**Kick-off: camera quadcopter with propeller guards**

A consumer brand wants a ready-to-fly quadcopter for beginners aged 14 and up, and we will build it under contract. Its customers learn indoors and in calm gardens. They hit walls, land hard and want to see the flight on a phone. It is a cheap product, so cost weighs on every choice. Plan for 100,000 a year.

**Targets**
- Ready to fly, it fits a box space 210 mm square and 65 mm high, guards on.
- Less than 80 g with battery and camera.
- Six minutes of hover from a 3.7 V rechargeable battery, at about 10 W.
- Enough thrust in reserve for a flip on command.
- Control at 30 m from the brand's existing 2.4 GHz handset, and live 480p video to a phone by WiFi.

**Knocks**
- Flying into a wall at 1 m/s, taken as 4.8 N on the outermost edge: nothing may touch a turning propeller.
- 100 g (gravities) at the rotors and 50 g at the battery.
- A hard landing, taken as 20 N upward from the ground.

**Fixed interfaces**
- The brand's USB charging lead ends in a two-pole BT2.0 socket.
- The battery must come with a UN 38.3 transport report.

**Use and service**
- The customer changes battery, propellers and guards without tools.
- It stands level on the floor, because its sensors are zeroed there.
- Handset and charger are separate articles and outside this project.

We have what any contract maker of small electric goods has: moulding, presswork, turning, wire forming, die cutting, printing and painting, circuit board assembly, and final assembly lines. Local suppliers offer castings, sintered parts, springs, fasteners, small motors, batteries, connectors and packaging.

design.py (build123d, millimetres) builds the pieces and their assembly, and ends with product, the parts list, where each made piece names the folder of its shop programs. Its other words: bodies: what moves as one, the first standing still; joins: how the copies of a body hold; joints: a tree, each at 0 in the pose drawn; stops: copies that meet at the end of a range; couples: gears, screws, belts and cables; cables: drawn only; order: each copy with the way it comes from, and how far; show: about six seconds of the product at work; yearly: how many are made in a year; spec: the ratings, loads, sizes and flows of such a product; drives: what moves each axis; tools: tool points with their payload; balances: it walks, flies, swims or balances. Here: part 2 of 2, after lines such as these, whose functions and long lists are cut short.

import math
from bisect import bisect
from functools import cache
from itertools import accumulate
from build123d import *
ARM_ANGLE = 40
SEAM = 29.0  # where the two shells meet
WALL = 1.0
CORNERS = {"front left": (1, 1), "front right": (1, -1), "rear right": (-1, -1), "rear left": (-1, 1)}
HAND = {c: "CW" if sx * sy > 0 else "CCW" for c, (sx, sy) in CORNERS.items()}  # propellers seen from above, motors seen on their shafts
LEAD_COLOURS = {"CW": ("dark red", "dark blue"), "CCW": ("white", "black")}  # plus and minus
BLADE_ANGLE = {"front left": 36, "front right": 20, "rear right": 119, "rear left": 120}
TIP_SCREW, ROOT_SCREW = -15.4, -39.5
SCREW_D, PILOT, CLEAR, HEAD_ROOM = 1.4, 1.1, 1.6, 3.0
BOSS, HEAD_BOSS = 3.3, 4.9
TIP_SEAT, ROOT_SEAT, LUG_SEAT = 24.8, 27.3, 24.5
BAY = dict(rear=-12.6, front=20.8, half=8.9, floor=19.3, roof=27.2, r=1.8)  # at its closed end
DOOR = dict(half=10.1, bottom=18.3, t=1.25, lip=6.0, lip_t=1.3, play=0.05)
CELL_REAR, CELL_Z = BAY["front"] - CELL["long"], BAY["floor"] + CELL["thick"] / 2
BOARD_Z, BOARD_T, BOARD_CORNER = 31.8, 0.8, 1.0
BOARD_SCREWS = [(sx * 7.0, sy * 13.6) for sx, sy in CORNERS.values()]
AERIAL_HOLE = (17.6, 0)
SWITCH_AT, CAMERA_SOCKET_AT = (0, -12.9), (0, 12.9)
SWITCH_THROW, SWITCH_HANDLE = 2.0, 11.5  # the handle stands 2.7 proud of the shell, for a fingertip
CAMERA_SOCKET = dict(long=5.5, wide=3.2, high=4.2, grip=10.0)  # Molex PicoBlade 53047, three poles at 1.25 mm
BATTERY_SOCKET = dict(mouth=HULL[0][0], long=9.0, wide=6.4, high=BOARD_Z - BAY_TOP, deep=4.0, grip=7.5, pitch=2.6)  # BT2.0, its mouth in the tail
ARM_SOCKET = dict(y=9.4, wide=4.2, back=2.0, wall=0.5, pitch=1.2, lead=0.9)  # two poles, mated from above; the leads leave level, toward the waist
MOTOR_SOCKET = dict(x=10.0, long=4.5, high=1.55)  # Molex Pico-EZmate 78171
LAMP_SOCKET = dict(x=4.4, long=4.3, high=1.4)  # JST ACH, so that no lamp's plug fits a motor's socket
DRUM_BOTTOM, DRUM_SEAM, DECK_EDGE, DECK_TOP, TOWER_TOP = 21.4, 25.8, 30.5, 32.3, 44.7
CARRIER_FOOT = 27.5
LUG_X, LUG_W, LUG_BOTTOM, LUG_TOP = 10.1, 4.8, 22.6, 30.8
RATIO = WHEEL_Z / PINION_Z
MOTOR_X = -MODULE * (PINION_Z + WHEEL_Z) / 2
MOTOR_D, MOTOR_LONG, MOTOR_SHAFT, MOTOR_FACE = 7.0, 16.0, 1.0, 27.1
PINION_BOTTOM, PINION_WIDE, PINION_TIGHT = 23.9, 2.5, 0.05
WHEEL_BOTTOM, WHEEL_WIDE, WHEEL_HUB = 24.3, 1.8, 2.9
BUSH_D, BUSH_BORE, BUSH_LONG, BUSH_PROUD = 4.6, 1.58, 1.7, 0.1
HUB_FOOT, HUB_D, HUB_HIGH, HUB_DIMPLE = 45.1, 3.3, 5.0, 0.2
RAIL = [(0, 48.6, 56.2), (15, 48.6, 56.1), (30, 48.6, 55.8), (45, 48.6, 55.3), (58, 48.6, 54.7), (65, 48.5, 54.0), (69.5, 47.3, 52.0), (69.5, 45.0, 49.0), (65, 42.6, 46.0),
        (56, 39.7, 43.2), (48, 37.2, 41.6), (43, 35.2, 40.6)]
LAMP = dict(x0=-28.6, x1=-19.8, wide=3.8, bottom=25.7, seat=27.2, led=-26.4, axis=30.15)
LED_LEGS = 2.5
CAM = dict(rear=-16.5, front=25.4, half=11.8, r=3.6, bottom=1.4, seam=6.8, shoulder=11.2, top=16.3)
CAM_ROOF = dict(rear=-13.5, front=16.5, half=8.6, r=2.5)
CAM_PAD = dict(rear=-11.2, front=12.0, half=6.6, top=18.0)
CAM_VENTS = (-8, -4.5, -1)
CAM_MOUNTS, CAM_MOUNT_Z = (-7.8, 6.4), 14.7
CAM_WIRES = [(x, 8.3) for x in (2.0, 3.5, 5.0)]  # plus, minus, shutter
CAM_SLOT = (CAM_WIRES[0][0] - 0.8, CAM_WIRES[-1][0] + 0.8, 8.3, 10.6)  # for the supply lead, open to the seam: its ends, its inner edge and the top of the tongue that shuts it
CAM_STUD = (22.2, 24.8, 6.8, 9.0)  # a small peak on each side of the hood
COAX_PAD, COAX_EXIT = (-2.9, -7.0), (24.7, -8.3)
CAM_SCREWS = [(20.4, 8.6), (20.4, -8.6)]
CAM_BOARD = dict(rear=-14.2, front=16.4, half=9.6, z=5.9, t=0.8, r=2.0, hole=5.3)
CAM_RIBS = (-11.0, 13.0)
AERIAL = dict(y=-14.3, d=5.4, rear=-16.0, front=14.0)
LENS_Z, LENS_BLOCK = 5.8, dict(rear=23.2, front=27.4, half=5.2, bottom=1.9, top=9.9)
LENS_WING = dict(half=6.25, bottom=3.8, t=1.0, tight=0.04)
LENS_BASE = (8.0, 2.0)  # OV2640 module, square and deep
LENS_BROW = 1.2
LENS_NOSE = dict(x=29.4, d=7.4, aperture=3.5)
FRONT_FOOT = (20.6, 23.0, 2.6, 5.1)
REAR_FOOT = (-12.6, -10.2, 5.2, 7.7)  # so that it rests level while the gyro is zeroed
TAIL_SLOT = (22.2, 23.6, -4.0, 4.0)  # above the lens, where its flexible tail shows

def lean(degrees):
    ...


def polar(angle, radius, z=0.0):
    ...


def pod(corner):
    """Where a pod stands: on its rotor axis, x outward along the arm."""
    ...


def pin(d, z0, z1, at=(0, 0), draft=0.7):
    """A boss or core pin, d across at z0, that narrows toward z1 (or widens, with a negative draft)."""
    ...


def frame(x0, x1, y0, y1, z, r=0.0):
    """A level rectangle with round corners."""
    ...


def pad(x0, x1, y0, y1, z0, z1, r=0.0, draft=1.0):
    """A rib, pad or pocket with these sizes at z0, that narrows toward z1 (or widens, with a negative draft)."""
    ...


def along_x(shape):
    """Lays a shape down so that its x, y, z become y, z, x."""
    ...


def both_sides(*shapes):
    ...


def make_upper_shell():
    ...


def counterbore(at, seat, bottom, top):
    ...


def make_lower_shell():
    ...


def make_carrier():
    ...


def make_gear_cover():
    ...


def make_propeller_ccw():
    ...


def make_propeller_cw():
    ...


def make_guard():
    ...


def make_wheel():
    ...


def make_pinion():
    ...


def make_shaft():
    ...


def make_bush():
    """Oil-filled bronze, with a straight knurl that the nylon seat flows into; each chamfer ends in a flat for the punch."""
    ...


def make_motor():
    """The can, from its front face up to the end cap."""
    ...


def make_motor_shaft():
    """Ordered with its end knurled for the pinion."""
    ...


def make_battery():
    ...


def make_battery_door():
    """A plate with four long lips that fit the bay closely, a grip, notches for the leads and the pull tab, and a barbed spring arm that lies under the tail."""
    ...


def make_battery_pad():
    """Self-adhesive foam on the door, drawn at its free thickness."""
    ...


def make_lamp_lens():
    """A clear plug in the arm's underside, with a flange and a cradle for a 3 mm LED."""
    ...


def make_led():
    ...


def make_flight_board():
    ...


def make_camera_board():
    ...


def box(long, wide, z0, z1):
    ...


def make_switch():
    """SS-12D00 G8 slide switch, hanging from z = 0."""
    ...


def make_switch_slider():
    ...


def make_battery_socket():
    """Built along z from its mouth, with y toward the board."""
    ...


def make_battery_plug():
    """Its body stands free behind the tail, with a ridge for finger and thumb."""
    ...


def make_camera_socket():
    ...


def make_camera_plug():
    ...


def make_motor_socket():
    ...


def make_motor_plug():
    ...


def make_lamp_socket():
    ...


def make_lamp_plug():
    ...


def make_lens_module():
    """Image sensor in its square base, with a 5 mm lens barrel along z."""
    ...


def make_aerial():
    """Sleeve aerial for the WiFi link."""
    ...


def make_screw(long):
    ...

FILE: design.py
# ---- Camera
def case_frame(z, less=0.0, size=CAM):
    return frame(size["rear"] + less, size["front"] - less, less - size["half"], size["half"] - less, z, size["r"] - less)


def aerial_pod(less=0.0):
    """The round housing of the aerial on the case's right side."""
    a = AERIAL
    r = a["d"] / 2 - less
    rod = along_x(pin(2 * r, a["rear"] + less, a["front"] - less, (a["y"], CAM["seam"]), 0))
    return rod.fillet(r - 0.9, rod.edges().filter_by(GeomType.CIRCLE))


def half_space(side, z=CAM["seam"]):
    return pad(-50, 50, -50, 50, z, z + side * 30, draft=0)


def lens_gap(z0, z1):
    return pad(LENS_BLOCK["rear"] - 0.1, 30, -LENS_BLOCK["half"] - 0.12, LENS_BLOCK["half"] + 0.12, z0, z1, draft=-1)


def aerial_notch():
    """Where the aerial's lead enters its housing."""
    return along_x(pin(1.1, AERIAL["front"] - 2, AERIAL["front"] + 1, (AERIAL["y"], CAM["seam"]), 0))


def hood(less):
    """The upper half's outside, or its inside."""
    c = CAM
    return Solid.make_loft([case_frame(c["seam"] - less / 2, less), case_frame(c["shoulder"] - 0.6 * less, 1.02 * less + 0.15), case_frame(c["top"] - 1.1 * less, 0.6 * less, CAM_ROOF)], ruled=True)


@cache
def camera_top_skin():
    c, p = CAM, CAM_PAD
    with BuildPart() as skin:
        add(hood(0))
        add(pad(p["rear"], p["front"], -p["half"], p["half"], c["top"], p["top"], 2, 3))
        add([aerial_pod() & half_space(1), pad(AERIAL["rear"] + 5, AERIAL["front"] - 2, AERIAL["y"], -10, c["seam"], c["seam"] + 2.0)])
        add(both_sides(pad(*CAM_STUD, c["shoulder"], c["shoulder"] + 1.5, draft=25)))
    return skin.part


@cache
def camera_top_room():
    c, p = CAM, CAM_PAD
    with BuildPart() as room:
        add(hood(WALL))
        add(pad(p["rear"] + WALL, p["front"] - WALL, WALL - p["half"], p["half"] - WALL, c["top"] - 1.2 * WALL, p["top"] - 1.1 * WALL, 1, 3))
        add(aerial_pod(WALL))
    return room.part


@cache
def camera_top_bosses():
    """Screw bosses, and ribs that hold the board down. Inside"""
    c = CAM
    inner = hood(WALL / 2)
    ribs = [pad(x - 0.5, x + 0.5, CAM_BOARD["half"] - 1.2, c["half"], c["seam"], c["top"], draft=-0.6) & inner for x in CAM_RIBS]
    x, y = CAM_SCREWS[0]
    return both_sides(*ribs, pad(x - BOSS / 2, x + BOSS / 2, y - BOSS / 2, c["half"] + 2, c["seam"], c["top"], 1.5, -0.7) & inner)


@cache
def camera_top_pilots():
    coax_notch = Location((*COAX_EXIT, 0), (0, 0, -35)) * pad(-1.6, 1.6, -0.55, 0.55, CAM["seam"] + 0.82, CAM["seam"] - 0.3, draft=-2)
    return [pin(PILOT, CAM["seam"] - 0.3, CAM["seam"] + 4.8, at, 0) for at in CAM_SCREWS] + [aerial_notch(), lens_gap(LENS_BLOCK["top"], CAM["seam"] - 0.3), coax_notch]


@cache
def camera_top_openings():
    """Vents in the sloping sides, the slot above the lens, holes for the belly's two bosses, and the slot that passes over the supply lead."""
    vents = [pad(x - 0.5, x + 0.5, 8.9, 10.6, 10.4, 17, 0.3, -1) for x in CAM_VENTS]
    return [*both_sides(*vents), pad(*TAIL_SLOT, 10.5, 15, 0.4, -1), *(pin(3.95, 16.5, 19, (x, 0), -1) for x in CAM_MOUNTS), pad(*CAM_SLOT[:3], CAM["half"] + 2, CAM["seam"], 17, 0.5, -1)]


def make_camera_top():
    with BuildPart() as case:
        add(camera_top_skin())
        add(camera_top_room(), mode=Mode.SUBTRACT)
        add(camera_top_bosses())
        add(camera_top_pilots(), mode=Mode.SUBTRACT)
        add(camera_top_openings(), mode=Mode.SUBTRACT)
    return case.part


def tub(less, z):
    """The lower half's outside, or its inside."""
    c = CAM
    body = Solid.extrude_taper(Face(case_frame(z, less)), (0, 0, c["bottom"] + less - z), 2)
    return body.fillet(2.4 - less, body.faces().sort_by(Axis.Z)[0].edges())


@cache
def camera_bottom_skin():
    c = CAM
    with BuildPart() as skin:
        add(tub(0, c["seam"]))
        add([aerial_pod() & half_space(-1), pad(AERIAL["rear"] + 5, AERIAL["front"] - 2, AERIAL["y"], -10, c["seam"], c["seam"] - 2.0)])
        add(both_sides(*(pad(*foot, 2, 0, 0.5, 3) for foot in (FRONT_FOOT, REAR_FOOT))))
        add(pad(FRONT_FOOT[0] - 0.4, FRONT_FOOT[1] - 0.1, -FRONT_FOOT[2] - 0.5, FRONT_FOOT[2] + 0.5, 2, 0.7, draft=3))  # under the image sensor
    return skin.part


@cache
def camera_bottom_room():
    return tub(WALL, CAM["seam"] + 0.3).fuse(aerial_pod(WALL))


@cache
def camera_bottom_bosses():
    """Tubes for the two screws into the belly, screw bosses, ledges for the board, cheeks for the lens holder, and the tongue under the supply lead. Inside"""
    c, b = CAM, LENS_BLOCK
    inner = tub(WALL / 2, c["seam"])
    ledges = [pad(x - 0.5, x + 0.5, CAM_BOARD["half"] - 1.2, c["half"], CAM_BOARD["z"], 1.5, draft=-0.7) & inner for x in CAM_RIBS]
    x, y = CAM_SCREWS[0]
    cheek = pad(b["rear"] - 1.2, c["front"], b["half"] + 0.2, c["half"], c["seam"], 1.5, draft=-0.7).fuse(pad(x - HEAD_BOSS / 2, c["front"] + 3, y - HEAD_BOSS / 2, c["half"] + 3, c["seam"], 1.5, 2.3, -0.7)) & inner
    tongue = pad(CAM_SLOT[0] + 0.1, CAM_SLOT[1] - 0.1, c["half"] - WALL, c["half"], c["seam"], CAM_SLOT[3], draft=0.6)
    return [*(pin(HEAD_BOSS, CAM_MOUNT_Z, 2.0, (x, 0), -0.6) for x in CAM_MOUNTS), *both_sides(*ledges, cheek), tongue]


@cache
def camera_bottom_pilots():
    """The slots that the lens holder's wings are pressed into, and a recess for the image sensor's base."""
    rear, w, (square, deep) = LENS_BLOCK["rear"], LENS_WING, LENS_BASE
    slots = pad(rear, rear + w["t"] + 0.1, -w["half"] - 0.1, w["half"] + 0.1, w["bottom"], CAM["seam"] + 0.3, draft=0)
    mouth = pad(rear, rear + w["t"] + 0.1, -w["half"] - 0.1, w["half"] + 0.1, CAM["seam"] - 0.3, CAM["seam"] + 0.1, draft=-30)
    recess = pad(rear - deep - 0.15, rear, -square / 2 - 0.15, square / 2 + 0.15, LENS_Z - square / 2 - 0.1, 3, draft=-1)
    return [aerial_notch(), lens_gap(1.0, CAM["seam"] + 0.3), slots.fuse(mouth), recess]


@cache
def camera_bottom_openings():
    return [*(counterbore((x, 0), CAM_MOUNT_Z - 1, 0, CAM_MOUNT_Z) for x in CAM_MOUNTS), *(counterbore(at, CAM["seam"] - 1, 0, CAM["seam"]) for at in CAM_SCREWS)]


def make_camera_bottom():
    with BuildPart() as case:
        add(camera_bottom_skin())
        add(camera_bottom_room(), mode=Mode.SUBTRACT)
        add(camera_bottom_bosses())
        add(camera_bottom_pilots(), mode=Mode.SUBTRACT)
        add(camera_bottom_openings(), mode=Mode.SUBTRACT)
    return case.part


def make_lens_holder():
    """Built along z, from its back face on the lens's axis."""
    b, n, w = LENS_BLOCK, LENS_NOSE, LENS_WING
    deep, nose = b["front"] - b["rear"], n["x"] - b["rear"]
    with BuildPart() as holder:
        add(pad(-b["half"], b["half"], b["bottom"] - LENS_Z, b["top"] - LENS_Z, 0, deep, 0.5))
        chamfer(holder.faces().sort_by(Axis.Z)[-1].edges(), 0.3)
        add(Location((0, b["top"] - LENS_Z - LENS_BROW, deep), (-45, 0, 0)) * box(20, 10, 0, 3), mode=Mode.SUBTRACT)
        # wings that stand in the case's cheeks, each with a crush rib
        add(pad(-w["half"], w["half"], w["bottom"] - LENS_Z, 7.6 - LENS_Z, 0, w["t"]))
        add([pad(s * (w["half"] - 0.65), s * (w["half"] - 0.1), w["bottom"] + 0.1 - LENS_Z, CAM["seam"] - LENS_Z, w["t"], w["t"] + 0.1 + w["tight"], draft=40) for s in (1, -1)])
        add(pin(n["d"] - 0.1, deep - LENS_BROW, nose, draft=4))
        fillet(holder.faces().sort_by(Axis.Z)[-1].edges(), 0.5)
        add([pin(5.06, 0, 2.5, draft=0), pin(5.4, 0, 0.3, draft=30), pin(5.06, 2.5, nose - 1.1, draft=0.7), pin(n["aperture"] - 0.5, nose - 1.2, nose, draft=-14)], mode=Mode.SUBTRACT)
        add([pad(s * 3.35, s * 4.35, -2.9, 2.4, 0, deep - 1.1, 0.3) for s in (1, -1)], mode=Mode.SUBTRACT)
    return holder.part


# ---- Cables
def wire(d, finish, *corners, radius=None):
    """A lead through these corners, each bent at three diameters or more."""
    points, radius = [Vector(p) for p in corners], radius or 3.2 * d
    ways = [(b - a).normalized() for a, b in zip(points, points[1:])]
    through = [(points[0], ways[0])]
    for p, a, b in zip(points[1:], ways, ways[1:]):
        back = radius * lean(a.get_angle(b) / 2)
        crown = [(p + (b - a).normalized() * (math.hypot(radius, back) - radius), (a + b).normalized())] if a.get_angle(b) > 35 else []
        through += [(p - a * back, a), *crown, (p + b * back, b)]
    through.append((points[-1], ways[-1]))
    kept = [t for t, after in zip(through, through[1:]) if (after[0] - t[0]).dot(t[1]) > 0.25] + through[-1:]
    return {"d": d, "finish": finish, "through": [["frame", [round(v, 3) for v in p], [round(v, 3) for v in way]] for p, way in kept]}


def arm_wires(corner):
    """Two leads from the motor's end cap, down the sleeve's groove and along the arm, and two from the lamp; each pair rises over the board's edge to its plug."""
    (sx, sy), a = CORNERS[corner], ARM_SOCKET
    here = lambda x, y, z: (sx * x, sy * y, z)
    at = lambda x, y, z: here(*(pod("front left") * Pos(x, y, z)).position)
    cap, groove, legs, level, out = MOTOR_FACE + MOTOR_LONG, MOTOR_X - 3.81, LAMP["led"] - LED_LEGS, BOARD_Z + BOARD_T + a["lead"], []
    plug = lambda size, side, out: here(size["x"] + side * a["pitch"] / 2, a["y"] - a["back"] + size["long"] - a["wall"] + out, level)
    for side, lane, z, turn in ((1, -3.55, 28.55, 0.3), (-1, -3.0, 28.2, 1.6)):
        y, colour = -0.28 * side, LEAD_COLOURS[HAND[corner]][side * sx * sy < 0]
        out.append(wire(0.5, colour + " plastic", at(MOTOR_X, y, cap), at(MOTOR_X - 1.2, y, cap + 0.66), at(groove, y, cap + 0.66), at(groove, y, 26.9), at(groove - turn, lane, 27.6),
                        at(TIP_SCREW - 1, lane, z), at(-32, lane, z), at(-35.5, lane, 29.8), at(-39.5, lane - 0.4, level), plug(MOTOR_SOCKET, side, 2.6 - 0.3 * side), plug(MOTOR_SOCKET, side, 0)))
    for side, lane in ((1, 2.5), (-1, 3.2)):
        y, colour = -1.25 * side, ("black", "red")[side * sx * sy < 0]
        out.append(wire(0.5, colour + " plastic", at(legs, y, LAMP["axis"]), at(legs - 1.5, y, LAMP["axis"]), *[at(-33, 0, 30.2), at(-36.5, lane, 31)][side < 0:], at(-41, lane, 32.4),
                        plug(LAMP_SOCKET, side, 4.7 + 0.1 * side), plug(LAMP_SOCKET, side, 0)))
    return out


def supply_wires():
    """The battery's leads, the camera's three-core lead, the receiver's wire aerial in the nose, the WiFi aerial's lead and the lens module's flexible tail."""
    b, (cx, cy), top, a = BATTERY_SOCKET, CAMERA_SOCKET_AT, CAM_BOARD["z"] + CAM_BOARD["t"], AERIAL
    end, z, out = b["mouth"] - b["grip"], BOARD_Z - b["high"] / 2, []
    for y, pole, colour in ((7.5, b["pitch"] / 2, "red"), (6.2, -b["pitch"] / 2, "black")):
        out.append(wire(1.2, colour + " plastic", (CELL_REAR, y, CELL_Z), (-18, y, CELL_Z), (end + 4, pole, z - 8), (end - 4.2, pole, z - 8), (end - 4.2, pole, z), (end, pole, z)))
    side, z, tube = cy + CAMERA_SOCKET["wide"] / 2 - 0.15, BOARD_Z - CAMERA_SOCKET["grip"] + 0.7, CAM_MOUNTS[1]
    for k, ((x, y), colour) in enumerate(zip(CAM_WIRES, ("#c8502a", "black", "#d9b21f"))):
        to, lane = cx + 1.25 * (k - 1), 8.9 + 0.7 * k
        turn = [(tube + dx, dy, lane) for dx, dy in ((-3.6, -3.5), (3.5, -3.5), (3.5, 3.6))]  # round the front tube, which takes a pull on the lead
        out.append(wire(0.6, colour + " plastic", (x, y, top), (x, y, lane), *turn, (x, 6.6, 12.2), (x, 10.3, 16.0), (to + 0.6, 17.4, 18.4), (to, 17.4, z), (to, side, z)))
    whip = BOARD_Z + BOARD_T + 1.9
    out.append(wire(0.5, "white plastic", (*AERIAL_HOLE, BOARD_Z + BOARD_T), (*AERIAL_HOLE, whip), (22.5, 0, whip - 0.6), (24.6, 0, SEAM), (24.4, 0, 23.8), (23.2, 6, 23.4), (23.2, 7.4, 28)))
    notch = CAM["seam"] + 0.41  # the case's halves hold it here
    out.append(wire(0.8, "grey plastic", (*COAX_PAD, top), (*COAX_PAD, 10.4), (15, -5.6, 10.4), (21.6, COAX_EXIT[1] + 2.2, notch), (27.8, COAX_EXIT[1] - 2.2, notch), (29.6, -14.0, 15.8), (25.4, -20.6, 15.0),
                    (21.4, -20.0, 10.2), (19.4, a["y"], CAM["seam"]), (a["front"] - WALL - 0.2, a["y"], CAM["seam"])))
    base = LENS_BLOCK["rear"] - 0.8
    out.append(wire(0.15, "#b8741a plastic", (base, 0, LENS_Z + LENS_BASE[0] / 2), (base, 0, 11.2), (19.6, 0, 11.6), (17.4, 0, top + 0.6), (15.5, 0, top + 0.6), radius=1))
    return out


# ---- Where the copies stand
def rotor_place(corner, z, x=0.0):
    return pod(corner) * Pos(x, 0, z)


def socket_place(corner, size):
    """On top of the flight board, facing the waist."""
    sx, sy = CORNERS[corner]
    return Location((sx * size["x"], sy * ARM_SOCKET["y"], BOARD_Z + BOARD_T), (0, 0, 90 + 90 * sy))


def from_below(x, y, z):
    return Location((x, y, z), (180, 0, 0))


if __name__ == "__main__":
    carrier, cover, guard, wheel, pinion, shaft, bush = make_carrier(), make_gear_cover(), make_guard(), make_wheel(), make_pinion(), make_shaft(), make_bush()
    motor, motor_shaft, lens, led, long_screw, short_screw = make_motor(), make_motor_shaft(), make_lamp_lens(), make_led(), make_screw(5), make_screw(4)
    motor_socket, motor_plug, lamp_socket, lamp_plug, tip_screw = make_motor_socket(), make_motor_plug(), make_lamp_socket(), make_lamp_plug(), make_screw(7)
    cw, ccw = make_propeller_cw(), make_propeller_ccw()
    hub = lambda c: Location(pod(c).position + Vector(0, 0, HUB_FOOT), (0, 0, BLADE_ANGLE[c]))
    clockwise, anticlockwise = ([c for c in CORNERS if HAND[c] == hand] for hand in ("CW", "CCW"))
    forward = Plane.YZ.location
    tail = Pos(BATTERY_SOCKET["mouth"], 0, BOARD_Z - BATTERY_SOCKET["high"] / 2) * forward
    assembly = Compound(children=[
        Location() * make_lower_shell(),  # Lower shell-1
        Location() * make_upper_shell(),  # Upper shell-1
        Location() * make_battery_door(),  # Battery door-1
        Pos(BAY["rear"] - DOOR["play"], 0, CELL_Z) * forward * make_battery_pad(),  # Battery pad-1
        Pos(CELL_REAR, 0, CELL_Z) * forward * make_battery(),  # Battery-1
        Pos(0, 0, BOARD_Z) * make_flight_board(),  # Flight board-1
        Pos(*SWITCH_AT, BOARD_Z) * make_switch(),  # Power switch-1
        Pos(SWITCH_AT[0] + SWITCH_THROW / 2, SWITCH_AT[1], BOARD_Z) * make_switch_slider(),  # Switch slider-1
        tail * make_battery_socket(),  # Battery socket-1
        tail * make_battery_plug(),  # Battery plug-1
        Pos(*CAMERA_SOCKET_AT, BOARD_Z) * make_camera_socket(),  # Camera socket-1
        Pos(*CAMERA_SOCKET_AT, BOARD_Z) * make_camera_plug(),  # Camera plug-1
        *[socket_place(c, MOTOR_SOCKET) * motor_socket for c in CORNERS],  # Motor socket
        *[socket_place(c, MOTOR_SOCKET) * motor_plug for c in CORNERS],  # Motor plug
        *[socket_place(c, LAMP_SOCKET) * lamp_socket for c in CORNERS],  # Lamp socket
        *[socket_place(c, LAMP_SOCKET) * lamp_plug for c in CORNERS],  # Lamp plug
        *[pod(c) * lens for c in CORNERS],  # Lamp lens
        *[pod(c) * Pos(LAMP["led"], 0, LAMP["axis"]) * forward * led for c in CORNERS],  # LED
        *[pod(c) * carrier for c in CORNERS],  # Carrier
        *[rotor_place(c, z) * bush for c in CORNERS for z in (CARRIER_FOOT - BUSH_PROUD, TOWER_TOP + BUSH_PROUD - BUSH_LONG)],  # Bush
        *[rotor_place(c, MOTOR_FACE, x=MOTOR_X) * motor for c in clockwise],  # Motor CW
        *[rotor_place(c, MOTOR_FACE, x=MOTOR_X) * motor for c in anticlockwise],  # Motor CCW
        *[rotor_place(c, MOTOR_FACE, x=MOTOR_X) * motor_shaft for c in clockwise],  # Motor shaft CW
        *[rotor_place(c, MOTOR_FACE, x=MOTOR_X) * motor_shaft for c in anticlockwise],  # Motor shaft CCW
        *[rotor_place(c, PINION_BOTTOM, x=MOTOR_X) * pinion for c in CORNERS],  # Pinion
        *[rotor_place(c, WHEEL_BOTTOM) * wheel for c in CORNERS],  # Wheel
        *[rotor_place(c, WHEEL_BOTTOM) * shaft for c in CORNERS],  # Shaft
        *[hub(c) * cw for c in clockwise],  # Propeller CW
        *[hub(c) * ccw for c in anticlockwise],  # Propeller CCW
        *[pod(c) * cover for c in CORNERS],  # Gear cover
        *[pod(c) * guard for c in CORNERS],  # Guard
        Location() * make_camera_top(),  # Camera top-1
        Location() * make_camera_bottom(),  # Camera bottom-1
        Pos(0, 0, CAM_BOARD["z"]) * make_camera_board(),  # Camera board-1
        Pos(LENS_BLOCK["rear"], 0, LENS_Z) * forward * make_lens_holder(),  # Lens holder-1
        Pos(LENS_BLOCK["rear"], 0, LENS_Z) * forward * make_lens_module(),  # Lens module-1
        Pos(AERIAL["rear"] + WALL + 0.2, AERIAL["y"], CAM["seam"]) * forward * make_aerial(),  # Aerial-1
        *[pod(c) * from_below(ROOT_SCREW, 0, ROOT_SEAT) * long_screw for c in CORNERS],  # Shell screw
        *[pod(c) * from_below(TIP_SCREW, 0, TIP_SEAT) * tip_screw for c in CORNERS],  # Tip screw
        *[pod(c) * from_below(LUG_X, 0, LUG_SEAT) * long_screw for c in CORNERS],  # Cover screw
        *[Pos(x, y, BOARD_Z + BOARD_T) * short_screw for x, y in BOARD_SCREWS],  # Board screw
        *[from_below(x, y, CAM["seam"] - 1) * short_screw for x, y in CAM_SCREWS],  # Case screw
        *[from_below(x, 0, CAM_MOUNT_Z - 1) * short_screw for x in CAM_MOUNTS],  # Camera screw
    ])

UP, DOWN = [0, 0, 1], [0, 0, -1]
PODS = list(enumerate(CORNERS, 1))
PLUGS = [("Battery", 1), ("Camera", 1), *((name, k) for name in ("Motor", "Lamp") for k, _ in PODS)]
SPIN = {"CW": -1, "CCW": 1}
MOTORS = {hand: f"coreless brushed motor 7 x 16, {way}, 3.7 V, 55000 rpm, 1.6 A, 1 mm shaft with knurled end" for hand, way in (("CW", "clockwise"), ("CCW", "anticlockwise"))}
SWITCH = "slide switch SS-12D00 G8, 0.5 A"
handed = lambda name, corner: f"{name} {HAND[corner]}-{1 if CORNERS[corner][0] > 0 else 2}"
copies = lambda name, count: [f"{name}-{k}" for k in range(1, count + 1)]
put = lambda names, way, travel: {"put": [names] if isinstance(names, str) else names, "from": way, "travel": travel}
moulded = lambda folder, material, finish="#1b1b1d plastic": {"folder": folder, "material": material, "finish": finish}
spin = lambda turns, seconds: {"move": {f"{c} rotor": 360 * turns * SPIN[HAND[c]] for c in CORNERS}, "seconds": seconds, "steady": True}

product = {
    "name": "185 mm camera quadcopter with propeller guards",
    "yearly": 100000,
    "pieces": {
        "Lower shell": moulded("lower_shell", "ABS"),
        "Upper shell": moulded("upper_shell", "ABS"),
        "Battery door": moulded("battery_door", "PA6"),
        "Carrier": moulded("carrier", "PA6"),
        "Gear cover": moulded("gear_cover", "ABS"),
        "Guard": moulded("guard", "PA6 GF30"),
        "Propeller CW": moulded("propeller_cw", "PP", "#262626 plastic"),
        "Propeller CCW": moulded("propeller_ccw", "PP", "#262626 plastic"),
        "Wheel": moulded("wheel", "acetal (POM)", "white plastic"),
        "Pinion": moulded("pinion", "PA6", "#e6dfc8 plastic"),
        "Lamp lens": moulded("lamp_lens", "PS", "clear"),
        "Camera top": moulded("camera_top", "ABS", "#101012 plastic"),
        "Camera bottom": moulded("camera_bottom", "ABS", "#101012 plastic"),
        "Lens holder": moulded("lens_holder", "ABS", "#101012 plastic"),
        "Battery pad": {"folder": "battery_pad", "material": "foam", "finish": "black rubber"},
        "Shaft": {"folder": "shaft", "material": "stainless steel 304", "finish": "stainless steel"},
        "Bush": {"folder": "bush", "material": "sintered bronze", "finish": "bronze"},
        "Flight board": {"folder": "flight_board", "material": "FR4", "finish": "green"},
        "Camera board": {"folder": "camera_board", "material": "FR4", "finish": "green"},
        **{f"Motor {hand}": {"bought": name, "finish": "nickel", "material": "steel", "grams": 2.7} for hand, name in MOTORS.items()},
        **{f"Motor shaft {hand}": {"bought": name, "finish": "stainless steel", "material": "steel", "grams": 0.12} for hand, name in MOTORS.items()},
        "Battery": {"bought": "lithium polymer cell 701730, 3.7 V 300 mAh 25C, with 7.5 A protection board, thermistor and pull tab", "finish": "aluminium", "grams": 8.5},
        "Power switch": {"bought": SWITCH, "finish": "nickel", "grams": 0.2},
        "Switch slider": {"bought": SWITCH, "finish": "black plastic", "grams": 0.04},
        "Battery socket": {"bought": "BT2.0 keyed right-angle socket, 2 poles, 9 A", "finish": "white plastic", "grams": 0.25},
        "Battery plug": {"bought": "BT2.0 keyed plug, 2 poles, 9 A", "finish": "white plastic", "grams": 0.25},
        "Camera socket": {"bought": "keyed socket, 3 poles at 1.25 mm, 1 A", "finish": "white plastic", "grams": 0.08},
        "Camera plug": {"bought": "keyed right-angle plug with grip, 3 poles at 1.25 mm, 1 A", "finish": "white plastic", "grams": 0.06},
        "Motor socket": {"bought": "Molex Pico-EZmate keyed socket, 2 poles at 1.2 mm, 2.5 A", "finish": "black plastic", "grams": 0.03},
        "Motor plug": {"bought": "Molex Pico-EZmate keyed plug, 2 poles at 1.2 mm, 2.5 A", "finish": "black plastic", "grams": 0.02},
        "Lamp socket": {"bought": "JST ACH keyed socket, 2 poles at 1.2 mm, 2 A", "finish": "white plastic", "grams": 0.03},
        "Lamp plug": {"bought": "JST ACH keyed plug, 2 poles at 1.2 mm, 2 A", "finish": "white plastic", "grams": 0.02},
        "LED": {"bought": "3 mm red LED, 2 V 20 mA, legs cropped", "finish": "#d0301c plastic", "grams": 0.08},
        "Lens module": {"bought": "OV2640 camera module 8 x 8 mm with JPEG encoder, lens and flexible tail, 2.8 V and 1.2 V", "finish": "#2a0f14 plastic", "grams": 0.3},
        "Aerial": {"bought": "2.4 GHz sleeve aerial with coaxial lead", "finish": "brass", "grams": 0.4},
        "Shell screw": {"bought": "TAPPING 1.4x5"},
        "Tip screw": {"bought": "TAPPING 1.4x7"},
        "Cover screw": {"bought": "TAPPING 1.4x5"},
        "Board screw": {"bought": "TAPPING 1.4x4"},
        "Case screw": {"bought": "TAPPING 1.4x4"},
        "Camera screw": {"bought": "TAPPING 1.4x4"},
    },
    "bodies": {
        "frame": ["Lower shell-1"],
        **{f"{c} propeller": [f"Shaft-{k}", f"Wheel-{k}", handed("Propeller", c)] for k, c in PODS},
        **{f"{c} armature": [handed("Motor shaft", c), f"Pinion-{k}"] for k, c in PODS},
        "slider": ["Switch slider-1"],
    },
    "joins": [
        *[pair for k, c in PODS for pair in (
            [f"Bush-{2 * k - 1}", f"Carrier-{k}", "press"], [f"Bush-{2 * k}", f"Carrier-{k}", "press"], [handed("Motor", c), f"Carrier-{k}", "press"], [f"Guard-{k}", f"Carrier-{k}", "press"],
            [f"Pinion-{k}", handed("Motor shaft", c), "press"], [f"Wheel-{k}", f"Shaft-{k}", "press"], [handed("Propeller", c), f"Shaft-{k}", "press"],
            [f"Lamp lens-{k}", "Lower shell-1", "press"], [f"LED-{k}", f"Lamp lens-{k}", "glue"])],
        *[[part, "Flight board-1", "solder"] for part in ("Power switch-1", *(f"{name} socket-{k}" for name, k in PLUGS))],
        *[[f"{name} plug-{k}", f"{name} socket-{k}", "press"] for name, k in PLUGS],  # their spring contacts hold them
        ["Lens module-1", "Lens holder-1", "glue"], ["Lens holder-1", "Camera bottom-1", "press"],
        ["Battery door-1", "Lower shell-1", "snap"], ["Battery pad-1", "Battery door-1", "glue"],
    ],
    "joints": [
        *[{"name": f"{c} rotor", "type": "hinge", "on": "frame", "moves": f"{c} propeller", "at": list(rotor_place(c, DECK_TOP).position), "axis": UP} for c in CORNERS],
        *[{"name": f"{c} motor", "type": "hinge", "on": "frame", "moves": f"{c} armature", "at": list(rotor_place(c, DECK_TOP, x=MOTOR_X).position), "axis": UP} for c in CORNERS],
        {"name": "power", "type": "slide", "on": "frame", "moves": "slider", "at": [*SWITCH_AT, BOARD_Z - 2], "axis": [1, 0, 0], "range": [-SWITCH_THROW, 0]},
    ],
    "stops": [{"joint": "power", "at": at, "between": ["Switch slider-1", "Power switch-1"]} for at in (-SWITCH_THROW, 0)],
    "couples": [{"follows": f"{c} motor", "drive": f"{c} rotor", "ratio": -RATIO, "between": [f"Pinion-{k}", f"Wheel-{k}"]} for k, c in PODS],
    "drives": [{"joint": f"{c} rotor", "by": [handed("Motor", c), handed("Motor shaft", c)], "rated": 0.0015, "peak": 0.0022, "speed": 75000, "brake": False} for k, c in PODS],
    "tools": [{"on": "Lens holder-1", "at": [LENS_NOSE["x"], 0, LENS_Z], "payload_kg": 0}],  # the camera is its whole load
    "balances": True,
    # Rails: VBAT, 3.7 V from the cell, 6 A at full throttle, through the 9 A battery plug; the cell's protection board opens at 7.5 A, its 25C. It feeds the four motors (1.4 A each) past the switch,
    # each by its own fuse F1 to F4 (rating still open), its MOSFET Q1 to Q4, its 2.5 A plug and two leads along its arm. A blocked motor (0.86 ohm) would draw 4.3 A: the processor reads the cell's current at a 5 milliohm shunt, and stops
    # all four within 0.1 s once it is 1 A above what the throttle asks. While the rotors speed up, it holds their pulses back so that the cell gives 6.5 A at most.
    # VSW, VBAT behind the power switch and a 0.75 A low-resistance resettable fuse, 0.41 A (0.49 A from a cell at 2.7 V): the four lamps (17 mA each, by Q5, a plug and two leads along each arm),
    # the camera (0.3 A, by the three-core lead) and the regulator.
    # +3V0 from that regulator, 40 mA: processor, gyro and receiver, all on the flight board. With the switch off the gates are pulled low, which cuts the drives.
    # On the camera board: a boost stage makes 3.66 V from as little as 2 V (full throttle leaves 2.7 V); a regulator makes +3V3 of it for the WiFi processor, and two more +2V8 and +1V2 for the image
    # sensor, by its flexible tail. The sensor sends VGA as JPEG, 25 kB a frame: 4 Mbit/s at 20 frames a second. There are no brakes, encoders or fans.
    # The leads' ends are crimped in the plugs or soldered to the lamps and the camera board, and are drawn without their solder or crimps
    "cables": [*(w for c in CORNERS for w in arm_wires(c)), *supply_wires()],
    "order": [
        {"put": ["Lower shell-1"]},
        put(copies("Lamp lens", 4), UP, 15),
        put(copies("LED", 4), UP, 15),
        {"group": "flight board", "steps": [{"put": ["Flight board-1"]}, put(copies("Motor socket", 4) + copies("Lamp socket", 4), UP, 5), put(["Power switch-1", "Switch slider-1"], DOWN, 10),
                                            put(["Battery socket-1", "Camera socket-1"], DOWN, 10)]},
        put("@flight board", UP, 20),
        put(copies("Board screw", 4), UP, 10),
        put(copies("Lamp plug", 4), UP, 5),
        *[step for k, c in PODS for step in (
            {"group": f"{c} motor", "steps": [{"put": [handed("Motor", c), handed("Motor shaft", c)]}, put(f"Pinion-{k}", DOWN, 8)]},
            {"group": f"{c} drive", "steps": [{"put": [f"Carrier-{k}"]}, put(f"Bush-{2 * k - 1}", DOWN, 8), put(f"Bush-{2 * k}", UP, 8), put(f"@{c} motor", DOWN, 25)]},
            put(f"@{c} drive", UP, 20), put(f"Motor plug-{k}", UP, 5))],
        put("Upper shell-1", UP, 25),
        # The upper shell now holds the carriers, and the craft is laid on its back: the shafts drop into their bushes and stay there until the covers are on.
        put(copies("Shell screw", 4), DOWN, 15),
        *[step for k, c in PODS for step in ({"group": f"{c} shaft", "steps": [{"put": [f"Shaft-{k}"]}, put(f"Wheel-{k}", UP, 30)]}, put(f"@{c} shaft", DOWN, 30))],
        put(copies("Gear cover", 4), DOWN, 10),
        put(copies("Tip screw", 4) + copies("Cover screw", 4), DOWN, 15),
        {"group": "lens", "steps": [{"put": ["Lens holder-1"]}, put("Lens module-1", [-1, 0, 0], 10)]},
        {"group": "camera", "steps": [{"put": ["Camera bottom-1"]}, put("Camera board-1", UP, 15), put("@lens", UP, 15), put("Aerial-1", UP, 10), put("Camera top-1", UP, 15), put(copies("Case screw", 2), DOWN, 12)]},
        put("@camera", DOWN, 15),
        put(copies("Camera screw", 2), DOWN, 22),
        put("Camera plug-1", DOWN, 8),
        put("Battery-1", [-1, 0, 0], 50),
        {"group": "door", "steps": [{"put": ["Battery door-1"]}, put("Battery pad-1", [1, 0, 0], 10)]},
        put("@door", [-1, 0, 0], 25),
        put("Battery plug-1", [-1, 0, 0], 8),
        *[put(f"Guard-{k}", UP, 20) for k, c in PODS],
        put([handed("Propeller", c) for c in CORNERS], UP, 15),  # each shaft stands on its cover's thrust pad
    ],
    "show": [{"move": {"power": -SWITCH_THROW}, "seconds": 0.3}, {"move": {"power": 0}, "seconds": 0.3}, {"light": True, "seconds": 0.5}, spin(1, 1.5), spin(4, 1.7), spin(10, 2)],
    "spec": {"size": [185, 185, None], "grams": 62, "volts": 3.7, "watts": 10, "run_hours": 0.1,
             # Knocks: a guard into a wall at 1 m/s, a pod at 100 g, the cell against its door at 50 g, a hard landing.
             "loads": [{"on": "Guard-1", "newtons": 4.8, "way": list(polar(ARM_ANGLE, -1)), "at": list((pod("front left") * Pos(polar(*RAIL[0]))).position)},
                       {"on": "Carrier-1", "newtons": 9, "way": DOWN}, {"on": "Battery door-1", "newtons": 4.2, "way": [-1, 0, 0]}, {"on": "Camera bottom-1", "newtons": 20, "way": UP}]},
}
